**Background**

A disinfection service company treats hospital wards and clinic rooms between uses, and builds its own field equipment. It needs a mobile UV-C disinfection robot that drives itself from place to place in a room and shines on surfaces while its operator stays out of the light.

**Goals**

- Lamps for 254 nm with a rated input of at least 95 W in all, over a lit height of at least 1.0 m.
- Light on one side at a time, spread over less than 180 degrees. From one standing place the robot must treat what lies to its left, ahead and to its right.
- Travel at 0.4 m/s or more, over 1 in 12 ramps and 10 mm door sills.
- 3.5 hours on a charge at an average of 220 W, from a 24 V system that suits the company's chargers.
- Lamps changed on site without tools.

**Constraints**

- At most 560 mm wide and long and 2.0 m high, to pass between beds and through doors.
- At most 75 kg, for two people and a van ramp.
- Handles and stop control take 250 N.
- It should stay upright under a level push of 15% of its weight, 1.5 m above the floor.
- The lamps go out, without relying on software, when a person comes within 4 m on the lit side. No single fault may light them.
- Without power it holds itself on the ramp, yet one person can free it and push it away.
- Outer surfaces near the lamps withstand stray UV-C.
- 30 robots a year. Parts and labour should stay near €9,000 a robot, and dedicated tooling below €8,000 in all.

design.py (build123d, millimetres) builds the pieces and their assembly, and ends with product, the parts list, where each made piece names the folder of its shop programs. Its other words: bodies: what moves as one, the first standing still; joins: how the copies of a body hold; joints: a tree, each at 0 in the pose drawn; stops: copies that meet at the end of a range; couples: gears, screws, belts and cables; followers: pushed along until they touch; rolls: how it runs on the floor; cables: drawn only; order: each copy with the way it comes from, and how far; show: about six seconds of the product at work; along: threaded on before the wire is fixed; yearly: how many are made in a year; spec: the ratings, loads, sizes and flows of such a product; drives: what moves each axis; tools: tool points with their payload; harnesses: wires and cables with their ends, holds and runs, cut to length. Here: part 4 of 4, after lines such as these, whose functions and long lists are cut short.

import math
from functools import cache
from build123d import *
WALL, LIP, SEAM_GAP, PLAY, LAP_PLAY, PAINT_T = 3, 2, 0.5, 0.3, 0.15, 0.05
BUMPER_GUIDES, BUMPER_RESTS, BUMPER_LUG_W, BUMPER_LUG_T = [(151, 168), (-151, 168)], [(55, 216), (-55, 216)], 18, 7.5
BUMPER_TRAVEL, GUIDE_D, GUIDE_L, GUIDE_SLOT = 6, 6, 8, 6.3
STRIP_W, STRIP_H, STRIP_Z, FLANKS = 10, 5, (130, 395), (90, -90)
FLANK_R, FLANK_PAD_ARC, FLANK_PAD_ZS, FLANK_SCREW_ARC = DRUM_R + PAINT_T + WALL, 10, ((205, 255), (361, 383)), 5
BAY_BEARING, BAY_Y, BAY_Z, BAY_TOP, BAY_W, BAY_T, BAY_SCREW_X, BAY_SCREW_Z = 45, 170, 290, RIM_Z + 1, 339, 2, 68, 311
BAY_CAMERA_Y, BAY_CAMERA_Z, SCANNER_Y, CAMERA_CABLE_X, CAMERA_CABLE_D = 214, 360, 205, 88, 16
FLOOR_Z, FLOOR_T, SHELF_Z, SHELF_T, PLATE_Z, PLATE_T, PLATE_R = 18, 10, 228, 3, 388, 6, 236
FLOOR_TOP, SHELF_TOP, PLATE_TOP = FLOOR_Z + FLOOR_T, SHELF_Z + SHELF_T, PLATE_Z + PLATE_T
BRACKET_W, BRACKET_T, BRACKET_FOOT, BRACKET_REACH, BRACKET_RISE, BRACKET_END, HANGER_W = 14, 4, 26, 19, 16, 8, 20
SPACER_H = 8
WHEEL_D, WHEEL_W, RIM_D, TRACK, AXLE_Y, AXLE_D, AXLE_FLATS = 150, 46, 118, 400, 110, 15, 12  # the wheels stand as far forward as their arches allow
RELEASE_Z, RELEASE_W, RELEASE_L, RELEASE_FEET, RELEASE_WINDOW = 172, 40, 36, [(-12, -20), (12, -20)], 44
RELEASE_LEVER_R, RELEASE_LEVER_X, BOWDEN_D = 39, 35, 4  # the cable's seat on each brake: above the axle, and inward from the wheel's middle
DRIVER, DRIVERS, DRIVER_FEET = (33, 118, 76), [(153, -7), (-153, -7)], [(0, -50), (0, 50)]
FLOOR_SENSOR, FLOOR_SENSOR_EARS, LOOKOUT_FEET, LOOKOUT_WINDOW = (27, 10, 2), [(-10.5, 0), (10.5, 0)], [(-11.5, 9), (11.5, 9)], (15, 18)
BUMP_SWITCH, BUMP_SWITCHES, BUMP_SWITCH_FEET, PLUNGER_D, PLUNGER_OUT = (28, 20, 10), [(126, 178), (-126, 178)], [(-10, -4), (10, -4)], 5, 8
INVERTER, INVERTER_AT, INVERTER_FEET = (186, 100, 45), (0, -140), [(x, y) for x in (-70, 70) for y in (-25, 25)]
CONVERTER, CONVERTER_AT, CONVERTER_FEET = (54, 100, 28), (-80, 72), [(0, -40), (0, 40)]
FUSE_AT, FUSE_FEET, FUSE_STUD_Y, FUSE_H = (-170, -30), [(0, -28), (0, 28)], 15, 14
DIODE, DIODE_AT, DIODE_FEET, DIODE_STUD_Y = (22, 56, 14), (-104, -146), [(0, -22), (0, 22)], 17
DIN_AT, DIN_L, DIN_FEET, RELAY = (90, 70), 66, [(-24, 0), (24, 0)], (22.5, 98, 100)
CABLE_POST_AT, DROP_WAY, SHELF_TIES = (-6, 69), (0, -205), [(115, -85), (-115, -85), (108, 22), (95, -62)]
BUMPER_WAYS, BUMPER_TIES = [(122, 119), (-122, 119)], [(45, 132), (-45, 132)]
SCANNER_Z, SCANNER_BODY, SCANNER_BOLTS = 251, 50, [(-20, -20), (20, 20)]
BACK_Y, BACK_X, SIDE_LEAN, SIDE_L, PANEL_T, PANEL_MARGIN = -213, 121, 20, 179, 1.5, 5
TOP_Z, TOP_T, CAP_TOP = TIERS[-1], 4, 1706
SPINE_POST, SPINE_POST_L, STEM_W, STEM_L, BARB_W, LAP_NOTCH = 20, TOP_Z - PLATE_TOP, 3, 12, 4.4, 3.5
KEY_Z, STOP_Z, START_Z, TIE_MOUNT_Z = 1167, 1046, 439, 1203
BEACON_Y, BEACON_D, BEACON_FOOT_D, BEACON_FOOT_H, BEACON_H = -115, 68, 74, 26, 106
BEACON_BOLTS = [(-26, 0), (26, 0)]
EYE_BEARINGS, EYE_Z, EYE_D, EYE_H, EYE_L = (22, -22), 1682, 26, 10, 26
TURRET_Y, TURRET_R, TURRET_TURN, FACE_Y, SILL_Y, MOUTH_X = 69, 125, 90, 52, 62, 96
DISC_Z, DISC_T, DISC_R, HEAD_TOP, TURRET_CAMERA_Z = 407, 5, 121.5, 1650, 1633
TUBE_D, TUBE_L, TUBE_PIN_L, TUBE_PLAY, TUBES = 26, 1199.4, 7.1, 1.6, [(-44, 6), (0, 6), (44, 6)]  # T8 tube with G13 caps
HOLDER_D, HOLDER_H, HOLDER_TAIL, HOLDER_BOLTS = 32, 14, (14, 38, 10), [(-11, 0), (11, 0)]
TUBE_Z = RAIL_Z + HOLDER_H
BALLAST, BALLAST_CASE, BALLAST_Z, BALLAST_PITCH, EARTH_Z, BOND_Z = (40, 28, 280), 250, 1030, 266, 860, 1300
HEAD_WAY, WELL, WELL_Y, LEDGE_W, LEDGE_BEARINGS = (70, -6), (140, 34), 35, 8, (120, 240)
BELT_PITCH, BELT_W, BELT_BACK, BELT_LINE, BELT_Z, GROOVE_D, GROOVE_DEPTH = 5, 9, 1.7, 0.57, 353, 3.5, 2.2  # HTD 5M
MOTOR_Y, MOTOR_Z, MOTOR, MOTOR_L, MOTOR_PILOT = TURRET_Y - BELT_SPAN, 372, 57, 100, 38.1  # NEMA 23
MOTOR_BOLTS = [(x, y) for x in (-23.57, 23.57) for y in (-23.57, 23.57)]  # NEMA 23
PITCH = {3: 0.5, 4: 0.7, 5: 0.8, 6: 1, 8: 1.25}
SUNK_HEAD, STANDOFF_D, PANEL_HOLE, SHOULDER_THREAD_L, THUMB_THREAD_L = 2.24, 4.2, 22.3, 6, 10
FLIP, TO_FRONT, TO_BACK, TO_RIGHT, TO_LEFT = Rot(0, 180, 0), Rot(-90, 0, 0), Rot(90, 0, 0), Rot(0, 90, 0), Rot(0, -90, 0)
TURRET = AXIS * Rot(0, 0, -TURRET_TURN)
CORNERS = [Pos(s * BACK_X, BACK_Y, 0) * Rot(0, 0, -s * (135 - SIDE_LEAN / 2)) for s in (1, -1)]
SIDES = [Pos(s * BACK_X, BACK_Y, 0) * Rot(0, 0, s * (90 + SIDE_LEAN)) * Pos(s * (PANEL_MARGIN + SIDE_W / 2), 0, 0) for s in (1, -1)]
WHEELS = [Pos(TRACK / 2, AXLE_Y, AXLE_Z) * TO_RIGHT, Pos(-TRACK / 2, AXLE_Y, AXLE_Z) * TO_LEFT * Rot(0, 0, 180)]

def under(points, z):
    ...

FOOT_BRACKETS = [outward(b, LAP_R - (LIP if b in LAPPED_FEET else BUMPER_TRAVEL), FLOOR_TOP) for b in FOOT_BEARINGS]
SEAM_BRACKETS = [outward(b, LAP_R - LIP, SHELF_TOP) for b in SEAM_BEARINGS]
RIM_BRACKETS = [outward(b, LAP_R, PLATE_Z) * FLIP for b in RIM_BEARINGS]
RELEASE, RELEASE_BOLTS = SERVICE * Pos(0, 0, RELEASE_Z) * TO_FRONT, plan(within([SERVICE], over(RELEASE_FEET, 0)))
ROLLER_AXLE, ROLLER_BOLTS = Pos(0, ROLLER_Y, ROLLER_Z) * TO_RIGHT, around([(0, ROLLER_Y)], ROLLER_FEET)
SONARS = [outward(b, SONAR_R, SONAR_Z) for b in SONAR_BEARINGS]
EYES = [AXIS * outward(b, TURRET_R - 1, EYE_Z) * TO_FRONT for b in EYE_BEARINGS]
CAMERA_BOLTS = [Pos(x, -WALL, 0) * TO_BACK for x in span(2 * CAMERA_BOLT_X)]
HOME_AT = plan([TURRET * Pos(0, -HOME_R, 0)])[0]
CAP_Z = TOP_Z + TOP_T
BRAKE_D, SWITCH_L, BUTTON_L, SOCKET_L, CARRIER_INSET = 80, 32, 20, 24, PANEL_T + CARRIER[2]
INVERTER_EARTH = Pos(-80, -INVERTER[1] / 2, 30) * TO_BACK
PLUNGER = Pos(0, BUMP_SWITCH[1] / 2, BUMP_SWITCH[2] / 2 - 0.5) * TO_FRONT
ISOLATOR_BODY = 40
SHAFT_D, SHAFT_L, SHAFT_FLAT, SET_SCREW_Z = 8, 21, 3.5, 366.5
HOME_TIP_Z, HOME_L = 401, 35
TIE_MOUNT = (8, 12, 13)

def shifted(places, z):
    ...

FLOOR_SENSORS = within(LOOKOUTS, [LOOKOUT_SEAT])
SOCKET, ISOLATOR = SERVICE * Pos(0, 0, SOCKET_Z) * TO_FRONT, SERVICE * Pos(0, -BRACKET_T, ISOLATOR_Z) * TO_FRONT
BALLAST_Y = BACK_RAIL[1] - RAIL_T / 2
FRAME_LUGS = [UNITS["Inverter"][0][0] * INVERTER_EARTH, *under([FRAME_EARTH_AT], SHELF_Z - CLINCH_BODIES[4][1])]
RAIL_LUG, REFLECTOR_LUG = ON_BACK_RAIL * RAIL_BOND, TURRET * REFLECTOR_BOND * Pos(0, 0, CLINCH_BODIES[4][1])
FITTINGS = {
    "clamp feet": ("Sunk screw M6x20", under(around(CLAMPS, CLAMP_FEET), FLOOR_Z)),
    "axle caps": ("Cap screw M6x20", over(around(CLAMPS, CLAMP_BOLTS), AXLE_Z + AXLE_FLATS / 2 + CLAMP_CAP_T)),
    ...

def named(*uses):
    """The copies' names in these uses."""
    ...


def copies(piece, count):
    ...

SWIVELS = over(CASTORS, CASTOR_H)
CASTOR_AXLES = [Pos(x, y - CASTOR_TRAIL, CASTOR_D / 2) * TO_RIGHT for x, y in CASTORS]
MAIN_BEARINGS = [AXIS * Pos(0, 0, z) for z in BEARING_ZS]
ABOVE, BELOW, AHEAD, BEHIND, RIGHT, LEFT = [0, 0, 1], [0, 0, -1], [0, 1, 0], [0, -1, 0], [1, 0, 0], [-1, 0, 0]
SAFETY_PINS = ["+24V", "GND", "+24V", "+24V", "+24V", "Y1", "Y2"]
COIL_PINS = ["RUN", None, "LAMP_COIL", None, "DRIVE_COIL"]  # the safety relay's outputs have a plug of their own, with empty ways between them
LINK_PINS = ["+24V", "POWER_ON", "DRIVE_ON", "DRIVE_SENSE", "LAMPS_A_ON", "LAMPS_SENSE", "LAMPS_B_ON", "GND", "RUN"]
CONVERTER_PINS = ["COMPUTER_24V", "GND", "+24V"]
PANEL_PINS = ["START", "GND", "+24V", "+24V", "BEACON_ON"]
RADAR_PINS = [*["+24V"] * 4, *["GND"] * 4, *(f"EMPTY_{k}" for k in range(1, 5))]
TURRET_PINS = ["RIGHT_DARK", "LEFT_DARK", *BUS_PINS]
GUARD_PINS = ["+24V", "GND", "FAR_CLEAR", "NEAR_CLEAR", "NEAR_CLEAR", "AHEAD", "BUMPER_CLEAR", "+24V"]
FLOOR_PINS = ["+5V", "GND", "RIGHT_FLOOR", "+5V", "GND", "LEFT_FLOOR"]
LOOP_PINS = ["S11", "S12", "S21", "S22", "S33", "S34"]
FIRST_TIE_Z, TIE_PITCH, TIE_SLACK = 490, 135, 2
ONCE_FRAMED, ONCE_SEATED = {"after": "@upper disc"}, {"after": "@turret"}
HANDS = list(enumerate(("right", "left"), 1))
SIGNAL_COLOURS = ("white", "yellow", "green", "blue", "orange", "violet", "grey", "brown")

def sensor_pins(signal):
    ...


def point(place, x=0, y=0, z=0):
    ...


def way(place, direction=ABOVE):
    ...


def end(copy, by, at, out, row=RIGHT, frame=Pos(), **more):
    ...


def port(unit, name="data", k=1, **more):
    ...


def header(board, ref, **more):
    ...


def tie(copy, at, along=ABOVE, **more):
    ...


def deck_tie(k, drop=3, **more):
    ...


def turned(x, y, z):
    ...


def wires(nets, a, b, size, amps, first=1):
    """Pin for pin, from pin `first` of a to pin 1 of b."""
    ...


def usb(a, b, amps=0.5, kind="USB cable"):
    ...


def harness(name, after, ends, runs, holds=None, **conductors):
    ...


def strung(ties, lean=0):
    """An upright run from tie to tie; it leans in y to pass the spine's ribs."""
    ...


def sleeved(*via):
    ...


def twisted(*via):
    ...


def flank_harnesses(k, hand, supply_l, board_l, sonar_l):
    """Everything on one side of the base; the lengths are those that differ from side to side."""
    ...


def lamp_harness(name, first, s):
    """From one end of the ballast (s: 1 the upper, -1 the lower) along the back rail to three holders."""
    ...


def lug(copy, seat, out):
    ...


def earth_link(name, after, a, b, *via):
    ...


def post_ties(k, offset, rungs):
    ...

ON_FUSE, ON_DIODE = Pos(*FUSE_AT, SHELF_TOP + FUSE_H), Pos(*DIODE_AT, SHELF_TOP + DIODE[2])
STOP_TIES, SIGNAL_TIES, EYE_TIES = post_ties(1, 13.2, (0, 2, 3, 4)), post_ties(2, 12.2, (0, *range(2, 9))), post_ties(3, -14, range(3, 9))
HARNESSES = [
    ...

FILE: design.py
    harness("Main supply", "@shelf",  # the battery is plugged in last, from the open left side
            {"battery": port("Battery", "out", after="Corner strip-2"), "board": header("Power", "J1"),
             "fuse": end("Main fuse-1", "ring M5", (0, FUSE_STUD_Y), RIGHT, ABOVE, ON_FUSE),
             "plus": end("Isolator-1", "ferrule", (-10, 0, -ISOLATOR_BODY), BELOW, frame=ISOLATOR)},
            [["battery", 145, [-135, 60, 178], [-118, 10, 180], "fork"], ["fork", 78, [-124, -18, 240], "fuse"],
             ["fork", 150, [-108, -26, 262], [-88, -30, 296], "board"], ["board", 160, [-72, -60, 325], "plus"]],
            {"fork": {"at": [-114, -22, 205], "along": ABOVE}},
            wires=[["GND", "battery.1", "board.1", "AWG10 silicone black", 18.5], ["PACK", "battery.2", "fuse.1", "AWG10 silicone red", 18.5],
                   ["VBAT", "board.2", "plus.1", "AWG10 silicone red", 18.5]]),
    harness("Charge lead", "@shelf",
            {"socket": end("Charge socket-1", "solder", (0, 3, -SOCKET_L), BELOW, frame=SOCKET, pitch=7), "board": header("Power", "J2"),
             "diode": end("Charge diode-1", "ring M5", (0, -DIODE_STUD_Y), RIGHT, ABOVE, ON_DIODE)},
            [["socket", 120, [-90, -92, 285], "board"], ["socket", 110, [-110, -128, 272], [-78, -152, 258], "diode"]],
            wires=[["GND", "socket.1", "board.1", "AWG16 silicone black", 8], ["CHARGE", "socket.2", "diode.1", "AWG16 silicone red", 8]]),
    *flank_harnesses(1, "Right", 310, 85, 105),
    *flank_harnesses(2, "Left", 290, 130, 110),
    harness("Rear drop", "@shelf", {"a": header("Control", "J7"), "b": port("Drop sensor")},
            [["a", 270, [1, -190, 270], [*DROP_WAY, SHELF_Z], "b"]], wires=wires(sensor_pins("REAR_DROP"), "a", "b", "AWG24", 0.02)),
    harness("Board link", "@shelf", {"a": header("Power", "J9"), "b": header("Control", "J1")},
            [["a", 60, [60, -92, 272], "b"]], wires=wires(LINK_PINS, "a", "b", "AWG24", 0.7)),
    harness("Safety link", "@shelf",
            {"a": header("Power", "J8"), "b": port("Safety relay", "link"),
             "contact": end("Charge socket-1", "solder", (0, -5, -SOCKET_L), BELOW, frame=SOCKET, pitch=5)},
            [sleeved("a", 35, "fork", 130, [72, 0, 330], [84, 24, 364], "b"), sleeved("fork", 275, [40, -35, 318], [-50, -85, 305], [-115, -108, 283], "contact")],
            {"fork": {"at": [75, -12, 287], "along": ABOVE}},
            wires=[["+24V", "a.1", "contact.1", "AWG24 red", 0.1], ["+24V", "contact.2", "b.1", "AWG24 red", 0.1], *wires(SAFETY_PINS, "a", "b", "AWG24", 0.1)[1:]]),
    harness("Coil link", "@shelf", {"a": header("Power", "J10"), "b": port("Safety relay", "coils")},
            [sleeved("a", 175, [56, -28, 300], [50, 20, 318], "side", 100, [76, 100, 366], "b")],
            {"side": {"by": "tape", "on": "Safety relay-1", "at": [DIN_AT[0] - RELAY[0] / 2 - 2, DIN_AT[1], 318], "along": AHEAD}},
            wires=wires(COIL_PINS, "a", "b", "AWG24", 0.1)),
    harness("Front guard", "@shelf",  # each of the bumper's two channels runs through both switches
            {"board": header("Control", "J13", fitted_in_place=True), "scanner": port("Scanner", "fields"),
             **{hand: end(f"Bumper switch-{k}", "spring", (*BUMP_SWITCHES[k - 1], FLOOR_TOP + BUMP_SWITCH[2]), ABOVE, pitch=3.5) for k, hand in HANDS}},
            [sleeved("right", 70, "right low", 82, "right high", 120, [*BUMPER_WAYS[0], SHELF_Z], "fork"),
             sleeved("left", 75, "left low", 82, "left high", 170, [*BUMPER_WAYS[1], SHELF_Z], [-105, 128, 252], "left shelf", 92, "right shelf", 115, [98, 130, 248], "fork"),
             sleeved("scanner", 95, [-8, 150, 250], "right shelf"), sleeved("fork", 75, "front", 90, [95, -25, 236], "rear", 120, [86, -98, 280], "board")],
            {"fork": {"at": [114, 85, 256], "along": BEHIND},
             **{name: tie("Shelf-1", (*at, SHELF_TOP + 3), BEHIND) for name, at in zip(("front", "rear"), SHELF_TIES[2:])},
             **{f"{hand} {level}": tie(f"Base post-{2 + k}", (s * 132.3, 150, z))
                for (k, hand), s in zip(HANDS, (1, -1)) for level, z in (("low", 95), ("high", 175))},
             **{f"{hand} shelf": tie("Shelf-1", (*BUMPER_TIES[k - 1], SHELF_TOP + 3), RIGHT) for k, hand in HANDS}},
            wires=[*wires(GUARD_PINS[:4], "board", "scanner", "AWG24", 0.13),
                   *([net, a, b, f"AWG24 {colour}", 0.05] for net, a, b, colour in (
                       ("NEAR_CLEAR", "board.5", "right.1", "white"), ("BUMPER_1", "right.2", "left.1", "white"), ("AHEAD", "left.2", "board.6", "white"),
                       ("+24V", "board.8", "right.3", "red"), ("BUMPER_2", "right.4", "left.3", "yellow"), ("BUMPER_CLEAR", "left.4", "board.7", "yellow")))]),
    harness("Floor sensors", "@deck",
            {"board": header("Control", "J12"),
             **{hand: end(f"Floor sensor-{k}", "lead", (-s * FLOOR_SENSOR[0] / 2, 0, FLOOR_SENSOR[2] / 2), (-s, 0, 0), AHEAD, FLOOR_SENSORS[k - 1], pitch=1.5)
                for (k, hand), s in zip(HANDS, (1, -1))}},
            [sleeved("right", 100, [72, 182, 393], [72, 160, 388], "right post", 115, [70, 162, 328], "bay", 115, [-60, 160, 335], "fork"),
             sleeved("left", 85, [-72, 182, 393], [-72, 160, 388], "fork"),
             sleeved("fork", 44, "d1", 167, "d2", 225, [-50, -100, 350], [10, -107, 310], "board")],
            {"right post": tie("Base post-3", (97.9, 154, 352), BELOW), "bay": {"by": "tape", "on": "Sensor bay-1", "at": [0, BAY_Y - BAY_T - 2, 330], "along": LEFT},
             "fork": {"at": [-82, 135, 365], "along": BEHIND}, "d1": deck_tie(9), "d2": deck_tie(10)},
            wires=wires(FLOOR_PINS[:3], "board", "right", "AWG24", 0.1) + wires(FLOOR_PINS[3:], "board", "left", "AWG24", 0.1, 4)),
    harness("Converter supply", "@shelf", {"a": header("Power", "J7"), "b": port("Converter", "in")},
            [["a", 80, [-70, 17, 292], "b"]], wires=wires(CONVERTER_PINS, "a", "b", "AWG18", 2.6)),
    harness("Inverter supply", "@shelf", {"a": header("Power", "J6"), "b": port("Inverter", "in")},
            [twisted("a", 300, [70, -58, 296], [104, -32, 278], [114, -26, 230], [108, -60, 205], [124, -115, 205], "b")],
            wires=wires(["GND", "INVERTER_24V"], "a", "b", "AWG16 silicone", 5.3)),
    earth_link("Frame earth", "@shelf", lug("Inverter-1", FRAME_LUGS[0], RIGHT), lug(named("shelf nuts")[-1], FRAME_LUGS[1], [-0.87, -0.5, 0]), 70),
    earth_link("Reflector earth", "@upper disc", lug("Back rail-1", RAIL_LUG, ABOVE), lug(*named("reflector nut"), REFLECTOR_LUG, ABOVE),
               85, turned(27, -40, BOND_Z + 38)),
    lamp_harness("Lower lamp wires", 1, -1),
    lamp_harness("Upper lamp wires", 4, 1),
    # Two cables hang from high in the turret, through the spindle, and take its half turn as twist.
    harness("Lamp feed", "@upper disc",
            {"inverter": port("Inverter", "out", fitted_in_place=True, **ONCE_SEATED),
             "jacket": {"by": "strip", "at": turned(13.2, -60, 795), "along": ABOVE, "body": "turret"},
             "ballast": end("Lamp ballast-1", "spring", (12, BALLAST_Y - 10, BALLAST_Z - BALLAST_CASE / 2), BELOW, frame=TURRET, pitch=5),
             "earth": end("Back rail-1", "ring M4", (0, BALLAST_Y, EARTH_Z), BELOW, BEHIND, TURRET)},
            [["inverter", 470, [-134, -115, 203], [-142, -50, 195], [-131, -38, 230], [-126, -5, 275], [-85, 72, 282], [-42, 112, 264], [-16, 98, 242], "post", 505,
              [-18, 60, 370], [-28, 53, 410], "rail", 45, "jacket"], ["jacket", 115, "ballast"], ["jacket", 90, "earth"]],
            {"post": tie("Long bracket-3", (CABLE_POST_AT[0] - 3.2, TURRET_Y, 280), **ONCE_SEATED), "rail": tie("Back rail-1", turned(13.2, -60, 750))},
            cables=[{"kind": "3x0.75 robot cable", "d": 5.7, "from": "inverter", "to": "jacket",
                     "cores": [["L", "1", "1", "brown", 0.55], ["N", "2", "2", "blue", 0.55], ["PE", "3", "3", "green-yellow", 0]]}],
            wires=[["L", "jacket.1", "ballast.1", "0.75 mm2 brown", 0.55], ["N", "jacket.2", "ballast.2", "0.75 mm2 blue", 0.55],
                   ["PE", "jacket.3", "earth.1", "0.75 mm2 green-yellow"]]),
    harness("Turret camera", named("disc bushings")[-1],  # its plug goes through the lower disc before the foot is screwed on
            {"camera": port("Depth camera", k=2, after="@turret camera"), "computer": port("Computer", "turret", **ONCE_SEATED)},
            [["camera", 260, turned(CAMERA_CABLE_X, FACE_Y, TURRET_CAMERA_Z), turned(*HEAD_WAY, 1632), turned(55, -52, 1615), "top", 335, "rail", 945,
              [-28, 85, 410], [-14, 78, 370], "post", 245, [25, 62, 245], [58, 42, 280], [66, 22, 350], "d1", 87, "d2", 285,
              [58, -158, 368], [44, -176, 392], [20, -182, 490], "computer"]],
            {"top": tie("Back rail-1", turned(4, -52.8, 1530), BELOW, **ONCE_FRAMED), "rail": tie("Back rail-1", turned(-4, -52.8, 1200), BELOW, **ONCE_FRAMED),
             "post": tie("Long bracket-3", (CABLE_POST_AT[0] + BRACKET_T + 2.2, TURRET_Y, 272), BELOW, **ONCE_SEATED),
             "d1": deck_tie(0, **ONCE_SEATED), "d2": deck_tie(1, **ONCE_SEATED)},
            cables=[usb("camera", "computer", 0.6, "USB robot cable")]),
    harness("Bay data", "Computer-1",
            {"scanner": port("Scanner"), "camera": port("Depth camera"), "p1": port("Computer", "scanner"), "p2": port("Computer", "bay")},
            [["scanner", 210, [30, 135, 280], [75, 150, 335], [92, 135, 378], "d1"],
             ["camera", 150, [CAMERA_CABLE_X, 205, BAY_CAMERA_Z], [CAMERA_CABLE_X, BAY_Y, BAY_CAMERA_Z], "d1"],
             ["d1", 92, "d2", 87, "d3", 240, [85, -150, 362], [56, -176, 392], "fork"], ["fork", 90, "p1"], ["fork", 85, "p2"]],
            {"d1": deck_tie(2, 4), "d2": deck_tie(8, 4), "d3": deck_tie(3, 4), "fork": {"at": [40, -178, 480], "along": ABOVE}},
            cables=[usb("scanner", "p1"), usb("camera", "p2", 0.6)]),
    harness("Controller data", "Computer-1", {"a": header("Control", "J2"), "b": port("Computer", "controller")},
            [["a", 285, [50, -184, 392], [50, -180, 470], "b"]], cables=[usb("a", "b", 0.1)]),
    harness("Computer supply", "Computer-1", {"a": port("Converter", "out"), "b": port("Computer", "supply")},
            [twisted("a", 180, [-105, 85, 345], "d1", 123, "d2", 285, [-75, -160, 368], [-50, -181, 392], "b")], {"d1": deck_tie(4), "d2": deck_tie(5)},
            wires=wires(["+19V", "GND"], "a", "b", "AWG18", 3.4)),
    harness("Home lead", "@deck", {"a": header("Control", "J8"), "b": end("Home sensor-1", "lead", (*HOME_AT, HOME_TIP_Z - HOME_L), BELOW, pitch=1.5)},
            [sleeved("b", 120, [-86, 48, 345], "d1", 195, [-62, -85, 335], "a")], {"d1": deck_tie(6)}, wires=wires(sensor_pins("HOME"), "a", "b", "AWG24", 0.01)),
    harness("Turret drive", "@deck",
            {"power": header("Power", "J5"), "control": header("Control", "J9"), "supply": port("Turret motor", "supply"), "bus": port("Turret motor", "bus")},
            [twisted("power", 105, "low"), twisted("control", 90, "low"), sleeved("low", 160, [-44, -172, 392], "high"),
             twisted("high", 110, [-32, -125, 510], "supply"), twisted("high", 85, [-30, -145, 500], "bus")],
            {"low": {"at": [-30, -150, 320], "along": [0, -0.6, 0.8]}, "high": {"at": [-48, -155, 465], "along": ABOVE}},
            wires=wires(["TURRET_24V", "GND"], "power", "supply", "AWG18", 1.5) + wires(TURRET_PINS, "control", "bus", "AWG24", 0.05)),
    harness("Stop loop", "@upper back",
            {"relay": port("Safety relay", "loop"),
             "stop": end("Stop switch-1", "ferrule", (0, BACK_Y + SWITCH_L, STOP_Z), AHEAD, pitch=4.5),
             "key": end("Key switch-1", "ferrule", (0, BACK_Y + SWITCH_L, KEY_Z), AHEAD, ABOVE, pitch=9)},
            [sleeved("relay", 200, [108, 58, 366], "d1", 265, [98, -172, 360], [58, -188, 392], [66, -176, 435], *strung(STOP_TIES, 7)),
             ["t4", 135, [45, -150, 1062], "stop"], ["t4", 200, [45, -155, 1150], "key"]],
            {"d1": deck_tie(7), **STOP_TIES},
            wires=wires(LOOP_PINS[:4], "relay", "stop", "AWG22", 0.05) + wires(LOOP_PINS[4:], "relay", "key", "AWG22", 0.05, 5)),
    harness("Screen cable", "@upper back", {"a": port("Screen"), "b": port("Computer", "screen")},
            [["a", 145, "mount", 230, [-28, -170, 1150], "t4", TIE_PITCH + TIE_SLACK, "t3", 225, [-33, -130, 827], "b"]],
            {"mount": tie("Tie mount-1", (0, BACK_Y + PANEL_T + TIE_MOUNT[2] + 2.2, TIE_MOUNT_Z), [-0.5, 0, -0.87]), **post_ties(4, -12.2, (3, 4))},
            cables=[usb("a", "b", 1.2)]),
    harness("Head cameras", "@top",
            {"p1": port("Computer", "left eye"), "p2": port("Computer", "right eye"),
             **{f"eye{k}": end(f"Head camera-{k}", "mould", (0, 0, -EYE_L), BELOW, frame=place) for k, place in enumerate(EYES, 1)}},
            [["p1", 70, "fork"], ["p2", 68, "fork"], ["fork", 160, *strung(EYE_TIES, -7), 245, [20, -108, 1645], [10, -80, 1680], "join"],
             ["join", 135, "eye1"], ["join", 135, "eye2"]],
            {"join": {"at": [0, 40, EYE_Z], "along": AHEAD}, "fork": {"at": [25, -175, 780], "along": ABOVE}, **EYE_TIES},
            cables=[usb("eye1", "p2", 0.2), usb("eye2", "p1", 0.2)]),
    harness("Signals", "@tail",
            {"board": header("Control", "J10"), "radars": header("Control", "J14", fitted_in_place=True), "start": port("Start button"),
             "beacon": end("Beacon foot-1", "lead", (0, BEACON_Y, CAP_TOP), BELOW), **{f"radar{k}": port("Radar", k=k) for k in range(1, 5)}},
            [["board", 100, "low"], ["radars", 80, "low"], sleeved("low", 135, [-56, -188, 392], "fork"), ["fork", 105, [-40, -178, 470], [-12, -172, 445], "start"],
             sleeved("fork", 55, *strung(SIGNAL_TIES, 7), 115, "top"), ["top", 80, "beacon"],
             ["top", 150, [-5, -140, 1680], "radar3"], ["top", 120, [-30, -138, 1680], "radar4"], sleeved("top", 110, [-20, -100, 1675], "waist", 60, "nose"),
             ["nose", 185, [10, 25, 1664], [46, 70, 1668], "radar1"], ["nose", 160, [-44, 70, 1668], "radar2"]],
            {"low": {"at": [-35, -182, 320], "along": ABOVE}, "fork": {"at": [-62, -180, 445], "along": ABOVE}, **SIGNAL_TIES,
             "top": {"at": [-22, -140, 1642], "along": [0.4, 0.3, 0.87]}, "nose": {"at": [-22, 0, CAP_Z + 5], "along": AHEAD},
             "waist": {"by": "tape", "on": "Top plate-1", "at": [-22, -55, CAP_Z + 2.5], "along": AHEAD}},
            wires=[*wires(PANEL_PINS[:3], "board", "start", "AWG24", 0.02), *wires(PANEL_PINS[3:], "board", "beacon", "AWG24", 0.13, 4),
                   *([net, f"radars.{n + 1}", f"radar{n % 4 + 1}.{n // 4 + 1}", f"AWG26 {('red', 'black', SIGNAL_COLOURS[n % 4])[n // 4]}", 0.02]
                     for n, net in enumerate(RADAR_PINS))]),
]


def bowden(k, *via):
    """From the brake release to the lever of a wheel's brake."""
    start, seat = point(RELEASE, (-1, 1)[k - 1] * BOWDEN_D, 0, -RELEASE_L), point(WHEELS[k - 1], -RELEASE_LEVER_R, 0, -RELEASE_LEVER_X)
    stations = [(start, way(RELEASE, BELOW)), *via, ([seat[0], AXLE_Y - 55, RELEASE_Z], AHEAD), (seat, BELOW)]
    return {"d": BOWDEN_D, "finish": "black plastic", "through": [["base", at, heading] for at, heading in stations]}


BOWDEN_CABLES = [bowden(1, ([-50, -80, RELEASE_Z], RIGHT), ([110, -80, RELEASE_Z], RIGHT), ([165, -25, RELEASE_Z], AHEAD)),
                 bowden(2, ([-140, -62, RELEASE_Z], [-0.7, 0.7, 0]), ([-165, -10, RELEASE_Z], AHEAD))]


# ---------------------------------------------------------------- order of assembly
def put(names, side, travel):
    return {"put": [names] if isinstance(names, str) else names, "from": side, "travel": travel}


def fit(*uses, travel=35):
    """Steps that put in the small parts of these uses, each along its own axis."""
    steps = []
    for use in uses:
        sides = {}
        for name, place in zip(named(use), FITTINGS[use][1]):
            sides.setdefault(tuple(way(place)), []).append(name)
        steps += [put(names, side, travel) for side, names in sides.items()]
    return steps


def aside(name, first, *steps):
    return {"group": name, "steps": [{"put": [first] if isinstance(first, str) else first}, *steps]}


BRACKETS = copies("Cover bracket", len(FOOT_BRACKETS + SEAM_BRACKETS + RIM_BRACKETS))
SPINE_L = SPINE_POST_L + 20

ORDER = [
    # running gear and battery
    {"put": ["Floor plate-1"]},
    put(copies("Axle clamp", 2), ABOVE, 30), *fit("clamp feet"),
    *(put([f"Hub stator-{k}", f"Hub rotor-{k}", f"Tyre-{k}"], ABOVE, 100) for k in (1, 2)),
    put(copies("Axle cap", 2), BEHIND, 80), *fit("axle caps"),
    *(put([f"Bumper switch-{k}", f"Bumper plunger-{k}"], ABOVE, 130) for k in (1, 2)), *fit("bumper switches"),
    put(BRACKETS[:4], ABOVE, 130), *fit("foot brackets"),
    put("Drop sensor-1", ABOVE, 130), *fit("drop sensor"),
    put(copies("Wheel driver", 2), ABOVE, 130), *fit("drivers"),
    put("Battery tray-1", ABOVE, 130), put("Battery strap-1", ABOVE, 130), *fit("strap"),
    put(copies("Base post", 4), ABOVE, 180), *fit("post feet"),
    aside("release", "Release bracket-1", put(["Brake release-1", "Release knob-1"], way(RELEASE), 50), *fit("release nut")),
    aside("castors", "Castor bridge-1", *fit("bridge nuts"), put(copies("Long bracket", 2), BELOW, 110), *fit("hangers"),
          put("@release", ABOVE, 80), *fit("release bracket"),
          *(put([f"Castor plate-{k}", f"Castor fork-{k}", f"Castor wheel-{k}"], BELOW, 80) for k in (1, 2)), *fit("castors")),
    put("@castors", ABOVE, 400), *fit("bridge"),
    put(copies("Shelf bracket", 4), ABOVE, 200), *fit("shelf brackets"),
    put("Battery-1", AHEAD, 320),
    aside("gate", "Battery gate-1", put(copies("Battery pad", 2), BEHIND, 40)), put("@gate", AHEAD, 80), *fit("gate"),
    put(["Roller fork-1", "Nose roller-1"], AHEAD, 60), *fit("roller"),
    put("Bumper-1", AHEAD, 90), *fit("bumper"),
    # shelf with the electrics
    aside("service", "Service panel-1", put("Charge socket-1", way(SOCKET), 40), put("Isolator-1", way(ISOLATOR, BELOW), 40), *fit("service nuts")),
    aside("shelf", "Shelf-1", put(named("standoffs"), BELOW, 20), *fit("shelf nuts", "shelf bushings", "lead bushings"),
          put(["Inverter-1", *copies("Fan", 2)], BELOW, 30), *fit("inverter", "frame earth", "fans"),
          put("Mounting rail-1", ABOVE, 30), *fit("mounting rail"), put("Safety relay-1", LEFT, 60),
          put(copies("Sonar holder", 2), ABOVE, 30), *fit("sonar holders"),
          *(put(f"Sonar-{k + 1}", way(place, BEHIND), 30) for k, place in enumerate(SONARS)), *fit("sonars"),
          put([*BRACKETS[4:12], *copies("Bay bracket", 2), "Long bracket-3", "Main fuse-1", "Charge diode-1", "Converter-1"], ABOVE, 110),
          put("@service", ABOVE, 110), *fit("on the shelf"),
          put(["Power board-1", "Control board-1"], ABOVE, 130), *fit("boards"),
          put("Scanner pedestal-1", ABOVE, 130), put("Scanner-1", ABOVE, 130), *fit("scanner")),
    put("@shelf", ABOVE, 220), *fit("shelf"),
    aside("bay camera", "Camera post-1", put(["Depth camera-1", "Camera glass-1"], AHEAD, 40), *fit("bay camera", travel=60)),
    *(aside(f"{hand} lookout", f"Floor sensor holder-{k}", put(f"Floor sensor-{k}", way(FLOOR_SENSORS[k - 1]), 20),
            put(named("floor sensors")[2 * k - 2:2 * k], way(FLOOR_SENSORS[k - 1]), 20)) for k, hand in HANDS),
    aside("bay", "Sensor bay-1", *fit("bay bushing"), *(put(f"@{hand} lookout", ABOVE, 20) for _, hand in HANDS), *fit("floor sensor holders"),
          put("@bay camera", AHEAD, 80), *fit("camera post")),
    put("@bay", ABOVE, 110), *fit("bay"),
    # deck with the turret's drive and the spine's posts
    aside("motor", ["Turret motor-1", "Motor rotor-1"], put("Motor pulley-1", BELOW, 30), *fit("motor pulley"), put("Motor mount-1", BELOW, 50), *fit("motor")),
    aside("spindle", "Spindle-1", put(named("dowels"), ABOVE, 20), put(named("pulley pin"), BELOW, 20)),
    aside("deck", "Deck plate-1", put("Bearing housing-1", BELOW, 30), *fit("housing"),
          put(["Main outer ring-1", "Main inner ring-1"], BELOW, 20), put(["Main outer ring-2", "Main inner ring-2"], ABOVE, 20),
          put("@spindle", ABOVE, 50), put("Turret pulley-1", BELOW, 30), *fit("pulley"),
          put("@motor", BELOW, 110), {"put": ["Belt-1"], "in_place": "threaded"}, *fit("motor mount"),
          put("Home sensor-1", BELOW, 40), *fit("home nut"),
          put(BRACKETS[12:], BELOW, 40), *fit("rim brackets", "deck spacers", "deck bushings"),
          put(copies("Spine post", 4), ABOVE, 90), *fit("spine feet")),
    put("@deck", ABOVE, 60), *fit("post heads"),
    put("Deck cover-1", ABOVE, SPINE_L),
    *(put(rib_name, ABOVE, SPINE_L) for rib_name in ("Rib-1", "Lap rib-1", "Rib-2", "Rib-3", "Rib-4")), *fit("ribs", "rib inserts"),
    put(["Carrier plate-1", "Stop bar-1"], BEHIND, 80), *fit("carrier"),
    {"put": ["Computer-1"], "path": [[0, 30, 0], [250, 0, 0]]}, *fit("computer"),  # it comes out this way when a side panel is off
    # back panels with the controls
    aside("lower back", "Lower back panel-1", put("Start button-1", BEHIND, 30), *fit("start nut")), put("@lower back", BEHIND, 60),
    aside("middle back", "Middle back panel-1", put(["Stop switch-1", "Stop knob-1"], BEHIND, 40), put("Key switch-1", BEHIND, 40), *fit("switch nuts"),
          put("Tie mount-1", AHEAD, 40), *fit("tie mount")),
    put("@middle back", BEHIND, 70),
    aside("upper back", "Bezel-1", *fit("bezel inserts"), put("Screen gasket-1", AHEAD, 20), put("Screen-1", AHEAD, 20),
          put("Upper back panel-1", AHEAD, 30), *fit("bezel")),
    put("@upper back", BEHIND, 60), *fit("back panels", "carrier stud"),
    *(step for k in (0, 1) for step in (
        aside(f"handle {k + 1}", f"Handle-{k + 1}", put(named("handle inserts")[2 * k:2 * k + 2], AHEAD, 20)), put(f"@handle {k + 1}", BEHIND, 40))),
    *fit("handles"),
    # turret
    aside("foot", "Turret foot-1", *fit("foot inserts")),
    aside("head", "Turret head-1", *fit("head inserts")),
    aside("reflector", "Reflector-1", *fit("reflector nut")),
    aside("upper disc", "Upper disc-1", put(copies("Lamp holder", 6)[3:], BELOW, 30), *fit("upper holders"),
          put("Top pivot-1", ABOVE, 20), *fit("pivot", "turning stops")),
    aside("turret", "Lower disc-1", *fit("magnet", "disc bushings"), put(copies("Lamp holder", 3), ABOVE, 30), *fit("lower holders"),
          put("@foot", ABOVE, 50), *fit("turret foot"),
          put([*copies("Jamb rail", 2), "Back rail-1"], ABOVE, 50), *fit("rail feet"),
          put("Lamp ballast-1", way(TURRET, BEHIND), 70), *fit("ballast", "earth"),
          put("@reflector", way(TURRET, AHEAD), 110), *fit("reflector", "reflector bond", "rail bond"),
          put("@head", ABOVE, 40), put("@upper disc", ABOVE, 50), *fit("rail heads", "turret head"),
          *(put(shell, way(TURRET, BEHIND), 200) for shell in (*copies("Turret shell", 2), "Top turret shell-1")), *fit("shells")),
    put("@turret", ABOVE, SPINE_L + 40), *fit("spindle"),
    # cap
    aside("nose", "Cap nose-1", *fit("nose inserts"), *(put(f"Head camera-{k + 1}", way(place), 40) for k, place in enumerate(EYES)), *fit("eye nuts"),
          put(["Radar-1", "Radar-2"], BELOW, 50), *fit("nose radars")),
    aside("top", "Top plate-1", put("Bearing cup-1", ABOVE, 20), *fit("bearing cup", "fixed stop"), put(["Top outer ring-1", "Top inner ring-1"], BELOW, 20),
          put("@nose", ABOVE, 30), *fit("cap nose")),
    put("@top", ABOVE, 30), *fit("spine heads"),
    aside("tail", "Cap tail-1", *fit("tail inserts"), put(["Beacon foot-1", "Beacon dome-1"], ABOVE, 20), *fit("beacon"),
          put(["Radar-3", "Radar-4"], BELOW, 50), *fit("tail radars")),
    put("@tail", ABOVE, 60), *({"put": named("cap tail")[k::2], "path": [[0, 0, -60], [side * 200, 60, 0]]} for k, side in enumerate((1, -1))),
    # covers
    *(put(f"{tier} side panel-{k + 1}", way(side, BEHIND), 200) for k, side in enumerate(SIDES) for tier in ("Lower", "Middle", "Upper")), *fit("side panels"),
    *(put(f"Corner strip-{k + 1}", way(corner, AHEAD), 40) for k, corner in enumerate(CORNERS)),
    aside("left skirt", "Left skirt-1", *fit("lap inserts")), put("@left skirt", LEFT, 280), put("Right skirt-1", RIGHT, 280),
    aside("rear skirt", "Rear skirt-1", put("Seam strip-1", ABOVE, 30)), put("@rear skirt", BEHIND, 260), *fit("skirts", "skirt bosses", "skirt laps"),
    put("Front drum-1", AHEAD, 260), put("Rear drum-1", BEHIND, 260), *fit("drum feet", "drum rims"),
    *(put([f"Lower flank pad-{k}", f"Upper flank pad-{k}"], side, 20) for k, side in ((1, RIGHT), (2, LEFT))), *fit("lower pads", "upper pads"),
    put("Flank strip-1", RIGHT, 20), put("Flank strip-2", LEFT, 20),
    # each tube goes straight into its holders' slots and is locked by a quarter turn; the camera then goes on in front of them
    *({**put(f"UV tube-{k + 1}", way(TURRET, AHEAD), 300), "turn": {"at": turned(x, y, TUBE_Z), "axis": ABOVE, "angle": 90}} for k, (x, y) in enumerate(TUBES)),
    aside("turret camera", "Camera hanger-1", put(["Depth camera-2", "Camera glass-2"], way(TURRET, AHEAD), 30), *fit("turret camera")),
    put("@turret camera", way(TURRET, AHEAD), 120), *fit("camera hanger"),
    *fit("deck cover"),
]

# ---------------------------------------------------------------- product
STEEL, PLATE_STEEL = "mild steel S235", "structural steel S355"
SHEET, BAR, PROFILE = "aluminium 5052-H32", "aluminium 6061-T6", "aluminium 6063-T6"

MADE = {
    (STEEL, "dark grey paint"): ["Battery tray", "Battery strap", "Battery gate"],
    (PLATE_STEEL, "dark grey paint"): ["Floor plate", "Castor bridge", "Service panel", "Release bracket"],
    (PLATE_STEEL, "zinc steel"): ["Cover bracket", "Long bracket", "Bay bracket", "Shelf bracket"],
    (SHEET, "aluminium"): ["Shelf", "Deck plate", "Carrier plate", "Stop bar", "Upper disc"],
    (SHEET, "white paint"): ["Top plate", "Lower disc", "Sensor bay", *(f"{tier} {face} panel" for tier in ("Lower", "Middle", "Upper") for face in ("back", "side"))],
    (BAR, "aluminium"): ["Axle clamp", "Axle cap", "Base post", "Bearing housing", "Spindle", "Turret pulley", "Motor mount", "Bearing cup", "Jamb rail", "Back rail"],
    (PROFILE, "aluminium"): ["Spine post"],
    ("aluminium 1050-H14", "aluminium"): ["Reflector"],
    ("stainless steel 303", "stainless steel"): ["Top pivot"],
    ("ASA", "white paint"): ["Rear skirt", "Front drum", "Rear drum", "Deck cover", "Lower flank pad", "Upper flank pad"],
    ("ASA", "white plastic"): ["Seam strip"],
    ("PETG", "white paint"): ["Right skirt", "Left skirt", "Turret foot", "Turret head", "Camera hanger", "Turret shell", "Top turret shell", "Cap nose", "Cap tail"],
    ("PETG", "white plastic"): ["Rib", "Lap rib", "Sonar holder", "Floor sensor holder", "Scanner pedestal", "Camera post"],
    ("PETG", "black plastic"): ["Bezel"],
    ("PA12", "white plastic"): ["Handle"],
    ("acetal (POM)", "white plastic"): ["Bumper"],
    ("rubber EPDM", "black rubber"): ["Flank strip", "Corner strip"],
    ("foam", "black rubber"): ["Battery pad", "Screen gasket"],
    ("FR4", "green plastic"): ["Power board", "Control board"],
}


def tapped(places, d, depth):
    return [{"male": False, "d": d, "pitch": PITCH[d], "from": point(p), "to": point(p, z=-depth)} for p in places]


def fine_thread(male, d, start, end):
    return [{"male": male, "d": d, "pitch": 1, "from": [0, 0, start], "to": [0, 0, end]}]


def bought(name, finish, material, grams, threads=()):
    return {"bought": name, "finish": finish, "material": material, "grams": grams, **({"threads": threads} if threads else {})}


HUB_MOTOR = "brushless hub motor 24 V 100 W, 150 mm tyre, spring-applied brake 3 Nm 7 W with hand release, Hall sensors and 1024 line encoder"
CASTOR = "swivel castor 75 mm, double ball race, 60 kg"
ROLLER = "fixed castor 25 x 30 mm, recessed, 60 kg"
PULL_CONTROL = "pull control M22 with twist lock, 15 mm stroke, for two Bowden cables"
STEPPER = "closed-loop stepper motor NEMA 23, 24 V 3 A, 1.2 Nm, tapped flange, with encoder, RS-485 driver, quick-stop input and two zone outputs"
DEPTH_CAMERA = "stereo depth camera 90 x 25 x 25 with inertial sensor, USB-C, 5 V 3 W"
STOP_BUTTON = "emergency stop switch 22 mm, latching, two break contacts, 24 V 2 A"
PLUNGER_SWITCH = "plunger switch with two positive break contacts, push-in terminals, 24 V 2 A, opens at 1.5 of 8 mm, return spring 6 N"
BEACON = "LED beacon lamp 24 V 3 W, blue"
STANDARDS = {"Screw": "ISO7380", "Cap screw": "ISO4762", "Sunk screw": "ISO10642", "Set screw": "ISO4026", "Tapping screw": "TAPPING",
             "Clinch nut": "CLINCH", "Standoff": "STANDOFF", "Thin nut": "ISO4035"}
BOUGHT = {
    "Hub stator": bought(HUB_MOTOR, "steel", "steel C45", 1500),
    "Hub rotor": bought(HUB_MOTOR, "black paint", "aluminium A380", 1200),
    "Tyre": bought(HUB_MOTOR, "dark grey plastic", "TPU", 320),
    "Castor plate": bought(CASTOR, "zinc steel", STEEL, 130),
    "Castor fork": bought(CASTOR, "zinc steel", STEEL, 135),
    "Castor wheel": bought(CASTOR, "grey plastic", "PA6", 120),
    "Roller fork": bought(ROLLER, "zinc steel", STEEL, 60),
    "Nose roller": bought(ROLLER, "grey plastic", "PA6", 15),
    "Brake release": bought(PULL_CONTROL, "zinc steel", "zinc", 70, fine_thread(True, 22, 0, -13)),
    "Release knob": bought(PULL_CONTROL, "black plastic", "PA6", 3),
    "Battery": bought("LiFePO4 battery pack 25.6 V 40 Ah with protection (BMS), thermistor and XT90 outlet", "black plastic", "ABS", 10000),
    "Wheel driver": bought("hub motor servo driver 24 V 10 A, 20 A peak, RS-485, brake output, inputs for quick stop, forward limit and creep speed",
                           "black paint", BAR, 400, tapped(under(DRIVER_FEET, 0), 4, 8)),
    "Inverter": bought("sine inverter 24 V to 230 V 300 W with fuse, XT60 inlet (1 minus, 2 plus)", "blue paint", BAR, 1200, tapped([*under(INVERTER_FEET, 0), INVERTER_EARTH], 4, 8)),
    "Converter": bought("DC converter 24 V to 19 V 5 A with enable input", "aluminium", BAR, 280, tapped(under(CONVERTER_FEET, 0), 4, 8)),
    "Computer": bought("small computer 19 V 45 W with vision processor", "dark grey paint", BAR, 600),
    "Main fuse": bought("MIDI fuse 25 A 58 V in its holder", "black plastic", "PA6-GF30 V0", 50, tapped(under(FUSE_FEET, 0), 4, 8)),
    "Charge diode": bought("ideal diode module 40 V 15 A with a 10 A blade fuse and M5 studs", "black plastic", "PA6-GF30 V0", 40, tapped(under(DIODE_FEET, 0), 4, 8)),
    "Mounting rail": bought("top-hat rail 35 x 7.5, 66 long, with two holes", "zinc steel", STEEL, 24),
    "Safety relay": bought("safety relay 24 V 2 W, two-channel input, feedback loop, two instant contacts and a delayed one, with rail clip", "yellow plastic", "PC V0", 230),
    "Fan": bought("fan 80 x 25, 24 V 2 W, with finger guard", "black plastic", "PBT-GF30", 90),
    "Drop sensor": bought("infrared distance sensor 20 to 150 mm, 5 V", "black plastic", "ABS", 4),
    "Floor sensor": bought("time-of-flight distance sensor, 8 x 8 zones over 45 degrees, 2 m, switched output, 5 V", "black plastic", "FR4", 2),
    "Bumper switch": bought(PLUNGER_SWITCH, "black plastic", "PA6-GF30", 12),
    "Bumper plunger": bought(PLUNGER_SWITCH, "red plastic", "acetal (POM)", 0.5),
    "Sonar": bought("ultrasonic range sensor 40 kHz, 5 V", "black plastic", "ABS", 9),
    "Radar": bought("presence radar 24 GHz, 100 degrees, 6 m, 24 V 0.5 W, PNP output that is on while nobody is seen", "black plastic", "ABS", 10),
    "Scanner": bought("laser scanner 50 x 50 x 72, 4 m, 24 V 3 W, USB data, two stored fields with PNP outputs that are on while they are clear",
                      "black plastic", "PC", 160, tapped(under(SCANNER_BOLTS, 0), 3, 8)),
    "Depth camera": bought(DEPTH_CAMERA, "aluminium", BAR, 68, tapped(shifted(CAMERA_BOLTS, -WALL), 3, 4)),
    "Camera glass": bought(DEPTH_CAMERA, "black plastic", "glass", 7),
    "Head camera": bought("wide-angle USB camera in an M22 barrel, 5 V 1 W", "black plastic", BAR, 30, fine_thread(True, 22, 0, -13)),
    "Screen": bought("touch display 10.1 inch, USB-C, 5 V 6 W", "#101830 plastic", "glass", 480),
    "Stop switch": bought(STOP_BUTTON, "grey plastic", "PA6-GF30", 30, fine_thread(True, 22, 0, -13)),
    "Stop knob": bought(STOP_BUTTON, "red plastic", "PA6", 12),
    "Key switch": bought("key switch 22 mm, spring return, one make contact, 24 V 2 A", "black plastic", "PA6-GF30", 45, fine_thread(True, 22, 0, -13)),
    "Start button": bought("push switch 19 mm with ring light, 24 V", "stainless steel", "stainless steel 304", 20, fine_thread(True, 19, 0, -13)),
    "Charge socket": bought("panel socket M22, two poles and a break contact, 32 V 15 A", "black plastic", "PA6-GF30 V0", 25, fine_thread(True, 22, 0, -13)),
    "Isolator": bought("battery isolator switch 48 V 63 A, M22, twin inlet terminal", "red plastic", "PA6-GF30 V0", 110, fine_thread(True, 22, 0, 11)),
    "Beacon foot": bought(BEACON, "black plastic", "ABS", 110, tapped(under(BEACON_BOLTS, 0), 4, 10)),
    "Beacon dome": bought(BEACON, "#50e0ff plastic", "PC", 40),
    "UV tube": bought("UV-C lamp T8 G13 36 W, 254 nm, ozone-free", "#c8faff plastic", "glass", 135),
    "Lamp holder": bought("lamp holder G13, twist lock, end fixing, with sprung clip contacts, 250 V 2 A", "white plastic", "PBT-GF30 V0", 22, tapped(under(HOLDER_BOLTS, 0), 3, 8)),
    "Lamp ballast": bought("electronic lamp ballast 230 V for three 36 W T8 tubes", "white paint", "steel DC01", 380),
    "Turret motor": bought(STEPPER, "black paint", "steel C45", 1050, tapped(under(MOTOR_BOLTS, 0), 5, 8)),
    "Motor rotor": bought(STEPPER, "steel", "steel C45", 180),
    "Motor pulley": bought("toothed pulley HTD 5M, 20 teeth, bore 8", "aluminium", BAR, 28, tapped([Pos(11, 0, SET_SCREW_Z - BELT_Z + 0.5) * TO_RIGHT], 4, 7)),
    "Belt": bought("toothed belt HTD 650-5M-9", "black rubber", "rubber CR", 22),
    "Home sensor": bought("Hall sensor M8 x 1, 5 V", "stainless steel", "stainless steel 304", 15, fine_thread(True, 8, 0, -HOME_L)),
    "Main outer ring": bought("ball bearing 61816-2RS, 80 x 100 x 10", "steel", "bearing steel 100Cr6", 90),
    "Main inner ring": bought("ball bearing 61816-2RS, 80 x 100 x 10", "steel", "bearing steel 100Cr6", 60),
    "Top outer ring": {"bought": "BEARING 6002"},
    "Top inner ring": {"bought": "BEARING 6002"},
    "Magnet": {"bought": "MAGNET 6x3"},
    "Insert M3": {"bought": "INSERT M3x4"},
    "Insert M4": {"bought": "INSERT M4x6"},
    "Insert M6": {"bought": "INSERT M6x10"},
    "Shoulder screw": bought("shoulder screw M5, shoulder 6 x 8", "stainless steel", "stainless steel 303", 5, [{**tapped([Pos()], 5, SHOULDER_THREAD_L)[0], "male": True}]),
    "Thumb screw": bought("knurled thumb screw DIN 464 M4 x 10", "stainless steel", "stainless steel 303", 8, [{**tapped([Pos()], 4, THUMB_THREAD_L)[0], "male": True}]),
    "Panel nut M19": bought("panel nut M19 x 1", "chrome", "brass C360", 3, fine_thread(False, 19, 0, 3)),
    "Panel nut M22": bought("panel nut M22 x 1", "chrome", "brass C360", 8, fine_thread(False, 22, 0, 4)),
    "Deck spacer": bought("hexagon spacer M4 x 8, male and female", "brass", "brass C360", 3,
                          [*tapped([Pos(0, 0, SPACER_H)], 4, 6.5), {**tapped([Pos()], 4, PLATE_T)[0], "male": True}]),
    "Grooved pin 3x10": bought("grooved pin 3 x 10, half-length grooves, 3.15 over the ridges", "stainless steel", "stainless steel 303", 0.5),
    "Grooved pin 4x10": bought("grooved pin 4 x 10, half-length grooves, 4.2 over the ridges", "stainless steel", "stainless steel 303", 1),
    "Large bushing": bought("slit cable bushing for a 36 mm hole", "black plastic", "PA6", 2),
    "Small bushing": bought("slit cable bushing for an 18 mm hole", "black plastic", "PA6", 1),
    "Tie mount": bought("cable tie mount with an M4 brass thread", "white plastic", "PA6", 2, tapped([FLIP], 4, 7.5)),
    **{piece: {"bought": f"{STANDARDS[kind]} {size}", "finish": "stainless steel"}
       for piece, _ in FITTINGS.values() for kind, _, size in [piece.rpartition(" ")] if kind in STANDARDS},
}

RIBS = [*copies("Rib", 4), "Lap rib-1"]
PRESSED = {  # use: the copies that take its parts, in equal shares
    "bridge nuts": ["Castor bridge-1"], "shelf nuts": ["Shelf-1"], "reflector nut": ["Reflector-1"],
    "standoffs": ["Shelf-1"], "shelf bushings": ["Shelf-1"], "lead bushings": ["Shelf-1"],
    "deck bushings": ["Deck plate-1"], "bay bushing": ["Sensor bay-1"], "disc bushings": ["Lower disc-1"], "dowels": ["Spindle-1"], "pulley pin": ["Spindle-1"],
    "rib inserts": RIBS, "foot inserts": ["Turret foot-1"], "head inserts": ["Turret head-1"],
    "nose inserts": ["Cap nose-1"], "tail inserts": ["Cap tail-1"], "bezel inserts": ["Bezel-1"], "handle inserts": copies("Handle", 2), "lap inserts": ["Left skirt-1"],
}


def hinge(name, on, at, axis, **more):
    return {"name": name, "type": "hinge", "on": on, "moves": name, "at": at, "axis": axis, **more}


def slide(name, at):
    return {"name": name, "type": "slide", "on": "base", "moves": name, "at": at, "axis": BEHIND, "range": [0, BUMPER_TRAVEL]}


product = {
    "name": "UV-C disinfection robot",
    "yearly": 30,
    "pieces": {
        **{piece: {"folder": piece.lower().replace(" ", "_"), "material": material, "finish": finish} for (material, finish), pieces in MADE.items() for piece in pieces},
        **BOUGHT,
    },
    "bodies": {
        "base": ["Floor plate-1"],
        **{f"{hand} wheel": [f"Hub rotor-{k}", f"Tyre-{k}"] for k, hand in HANDS},
        **{f"{hand} swivel": [f"Castor fork-{k}"] for k, hand in HANDS},
        **{f"{hand} castor": [f"Castor wheel-{k}"] for k, hand in HANDS},
        "nose roller": ["Nose roller-1"],
        "turret": [
            "Spindle-1", "Turret pulley-1", *copies("Main inner ring", 2), "Lower disc-1", "Upper disc-1", *copies("Jamb rail", 2), "Back rail-1",
            "Turret foot-1", "Turret head-1", *copies("Turret shell", 2), "Top turret shell-1", "Reflector-1", *copies("Lamp holder", 6), *copies("UV tube", 3),
            "Lamp ballast-1", "Camera hanger-1", "Depth camera-2", "Camera glass-2", "Top pivot-1", "Top inner ring-1",
            *named("dowels", "pulley pin", "magnet", "disc bushings", "lower holders", "upper holders", "spindle", "foot inserts", "head inserts", "turret foot", "turret head",
                   "rail feet", "rail heads", "pivot", "turret camera", "camera hanger", "ballast", "earth", "reflector", "reflector nut", "reflector bond", "rail bond",
                   "turning stops", "shells", "pulley"),
        ],
        "turret motor": ["Motor rotor-1", "Motor pulley-1", *named("motor pulley")],
        "bumper": ["Bumper-1"],
        **{f"{hand} plunger": [f"Bumper plunger-{k}"] for k, hand in HANDS},
    },
    "joins": [
        *([name, hosts[k * len(hosts) // len(named(use))], "press"] for use, hosts in PRESSED.items() for k, name in enumerate(named(use))),
        *([f"Main outer ring-{k}", "Bearing housing-1", "press"] for k in (1, 2)),
        ["Top outer ring-1", "Bearing cup-1", "press"],  # the inner rings are greased slip fits, so that the turret lifts out
        ["Magnet-1", "Lower disc-1", "glue"],
        *([pad, "Battery gate-1", "glue"] for pad in copies("Battery pad", 2)),
        ["Screen gasket-1", "Bezel-1", "glue"],
        ["Seam strip-1", "Rear skirt-1", "glue"],
        *([f"Flank strip-{k}", f"{tier} flank pad-{k}", "glue"] for k in (1, 2) for tier in ("Lower", "Upper")),
        *([f"Corner strip-{k}", sheet, "snap"] for k in (1, 2) for tier in ("Lower", "Middle", "Upper") for sheet in (f"{tier} back panel-1", f"{tier} side panel-{k}")),
        ["Safety relay-1", "Mounting rail-1", "clamp"],
        *([f"UV tube-{k % 3 + 1}", holder, "clamp"] for k, holder in enumerate(copies("Lamp holder", 6))),
    ],
    "joints": [
        *(hinge(f"{hand} wheel", "base", point(WHEELS[k - 1]), RIGHT) for k, hand in HANDS),
        *(hinge(f"{hand} swivel", "base", point(SWIVELS[k - 1], z=-10), ABOVE) for k, hand in HANDS),
        *(hinge(f"{hand} castor", f"{hand} swivel", point(CASTOR_AXLES[k - 1]), RIGHT) for k, hand in HANDS),
        hinge("nose roller", "base", point(ROLLER_AXLE), RIGHT),
        hinge("turret", "base", point(MAIN_BEARINGS[1]), ABOVE, range=[TURRET_TURN - 90, TURRET_TURN + 90]),
        hinge("turret motor", "base", [0, MOTOR_Y, MOTOR_Z], ABOVE),
        slide("bumper", [0, BUMPER_GUIDES[0][1], FLOOR_TOP]),
        *(slide(f"{hand} plunger", point(Pos(*BUMP_SWITCHES[k - 1], FLOOR_TOP) * PLUNGER)) for k, hand in HANDS),
    ],
    "stops": [{"joint": "bumper", "at": at, "between": ["Bumper-1", "Shoulder screw-1"]} for at in (0, BUMPER_TRAVEL)],
    "followers": [{"joint": f"{hand} plunger", "between": [f"Bumper plunger-{k}", "Bumper-1"], "toward": -1} for k, hand in HANDS],
    "couples": [{"follows": "turret motor", "drive": "turret", "between": ["Motor pulley-1", "Turret pulley-1"], "belt": "Belt-1"}],
    "drives": [
        *({"joint": f"{hand} wheel", "by": [f"Hub stator-{k}", f"Hub rotor-{k}"], "rated": 4, "peak": 12, "speed": 570, "brake": True} for k, hand in HANDS),
        {"joint": "turret", "by": ["Turret motor-1", "Motor rotor-1"], "rated": 3, "peak": 4.5, "speed": 45},  # 0.8 and 1.2 Nm through 4 to 1
    ],
    "rolls": {"along": AHEAD, "wheels": [*([f"{hand} wheel", f"Tyre-{k}"] for k, hand in HANDS), *([f"{hand} castor", f"Castor wheel-{k}"] for k, hand in HANDS)]},
    "tools": [{"on": "UV tube-2", "at": point(TURRET, *TUBES[1], TUBE_Z + TUBE_L / 2), "payload_kg": 0}],
    "harnesses": HARNESSES,
    "cables": BOWDEN_CABLES,
    "order": ORDER,
    "show": [
        {"move": {"roll": 500}, "seconds": 1.5},
        {"light": True, "seconds": 0.5},
        {"move": {"turret": 180}, "seconds": 4},
        {"light": False, "seconds": 0.3},
        {"move": {"roll": 0}, "seconds": 2},
    ],
    "spec": {
        "grams": 60000,
        "size": [round(2 * (FLANK_R + STRIP_H)), None, CAP_TOP + BEACON_H],
        "volts": 24, "watts": 220, "run_hours": 3.5,
        "loads": [{"on": "Handle-1", "newtons": 250, "way": BEHIND}, {"on": "Stop knob-1", "newtons": 250, "way": AHEAD}],
    },
}
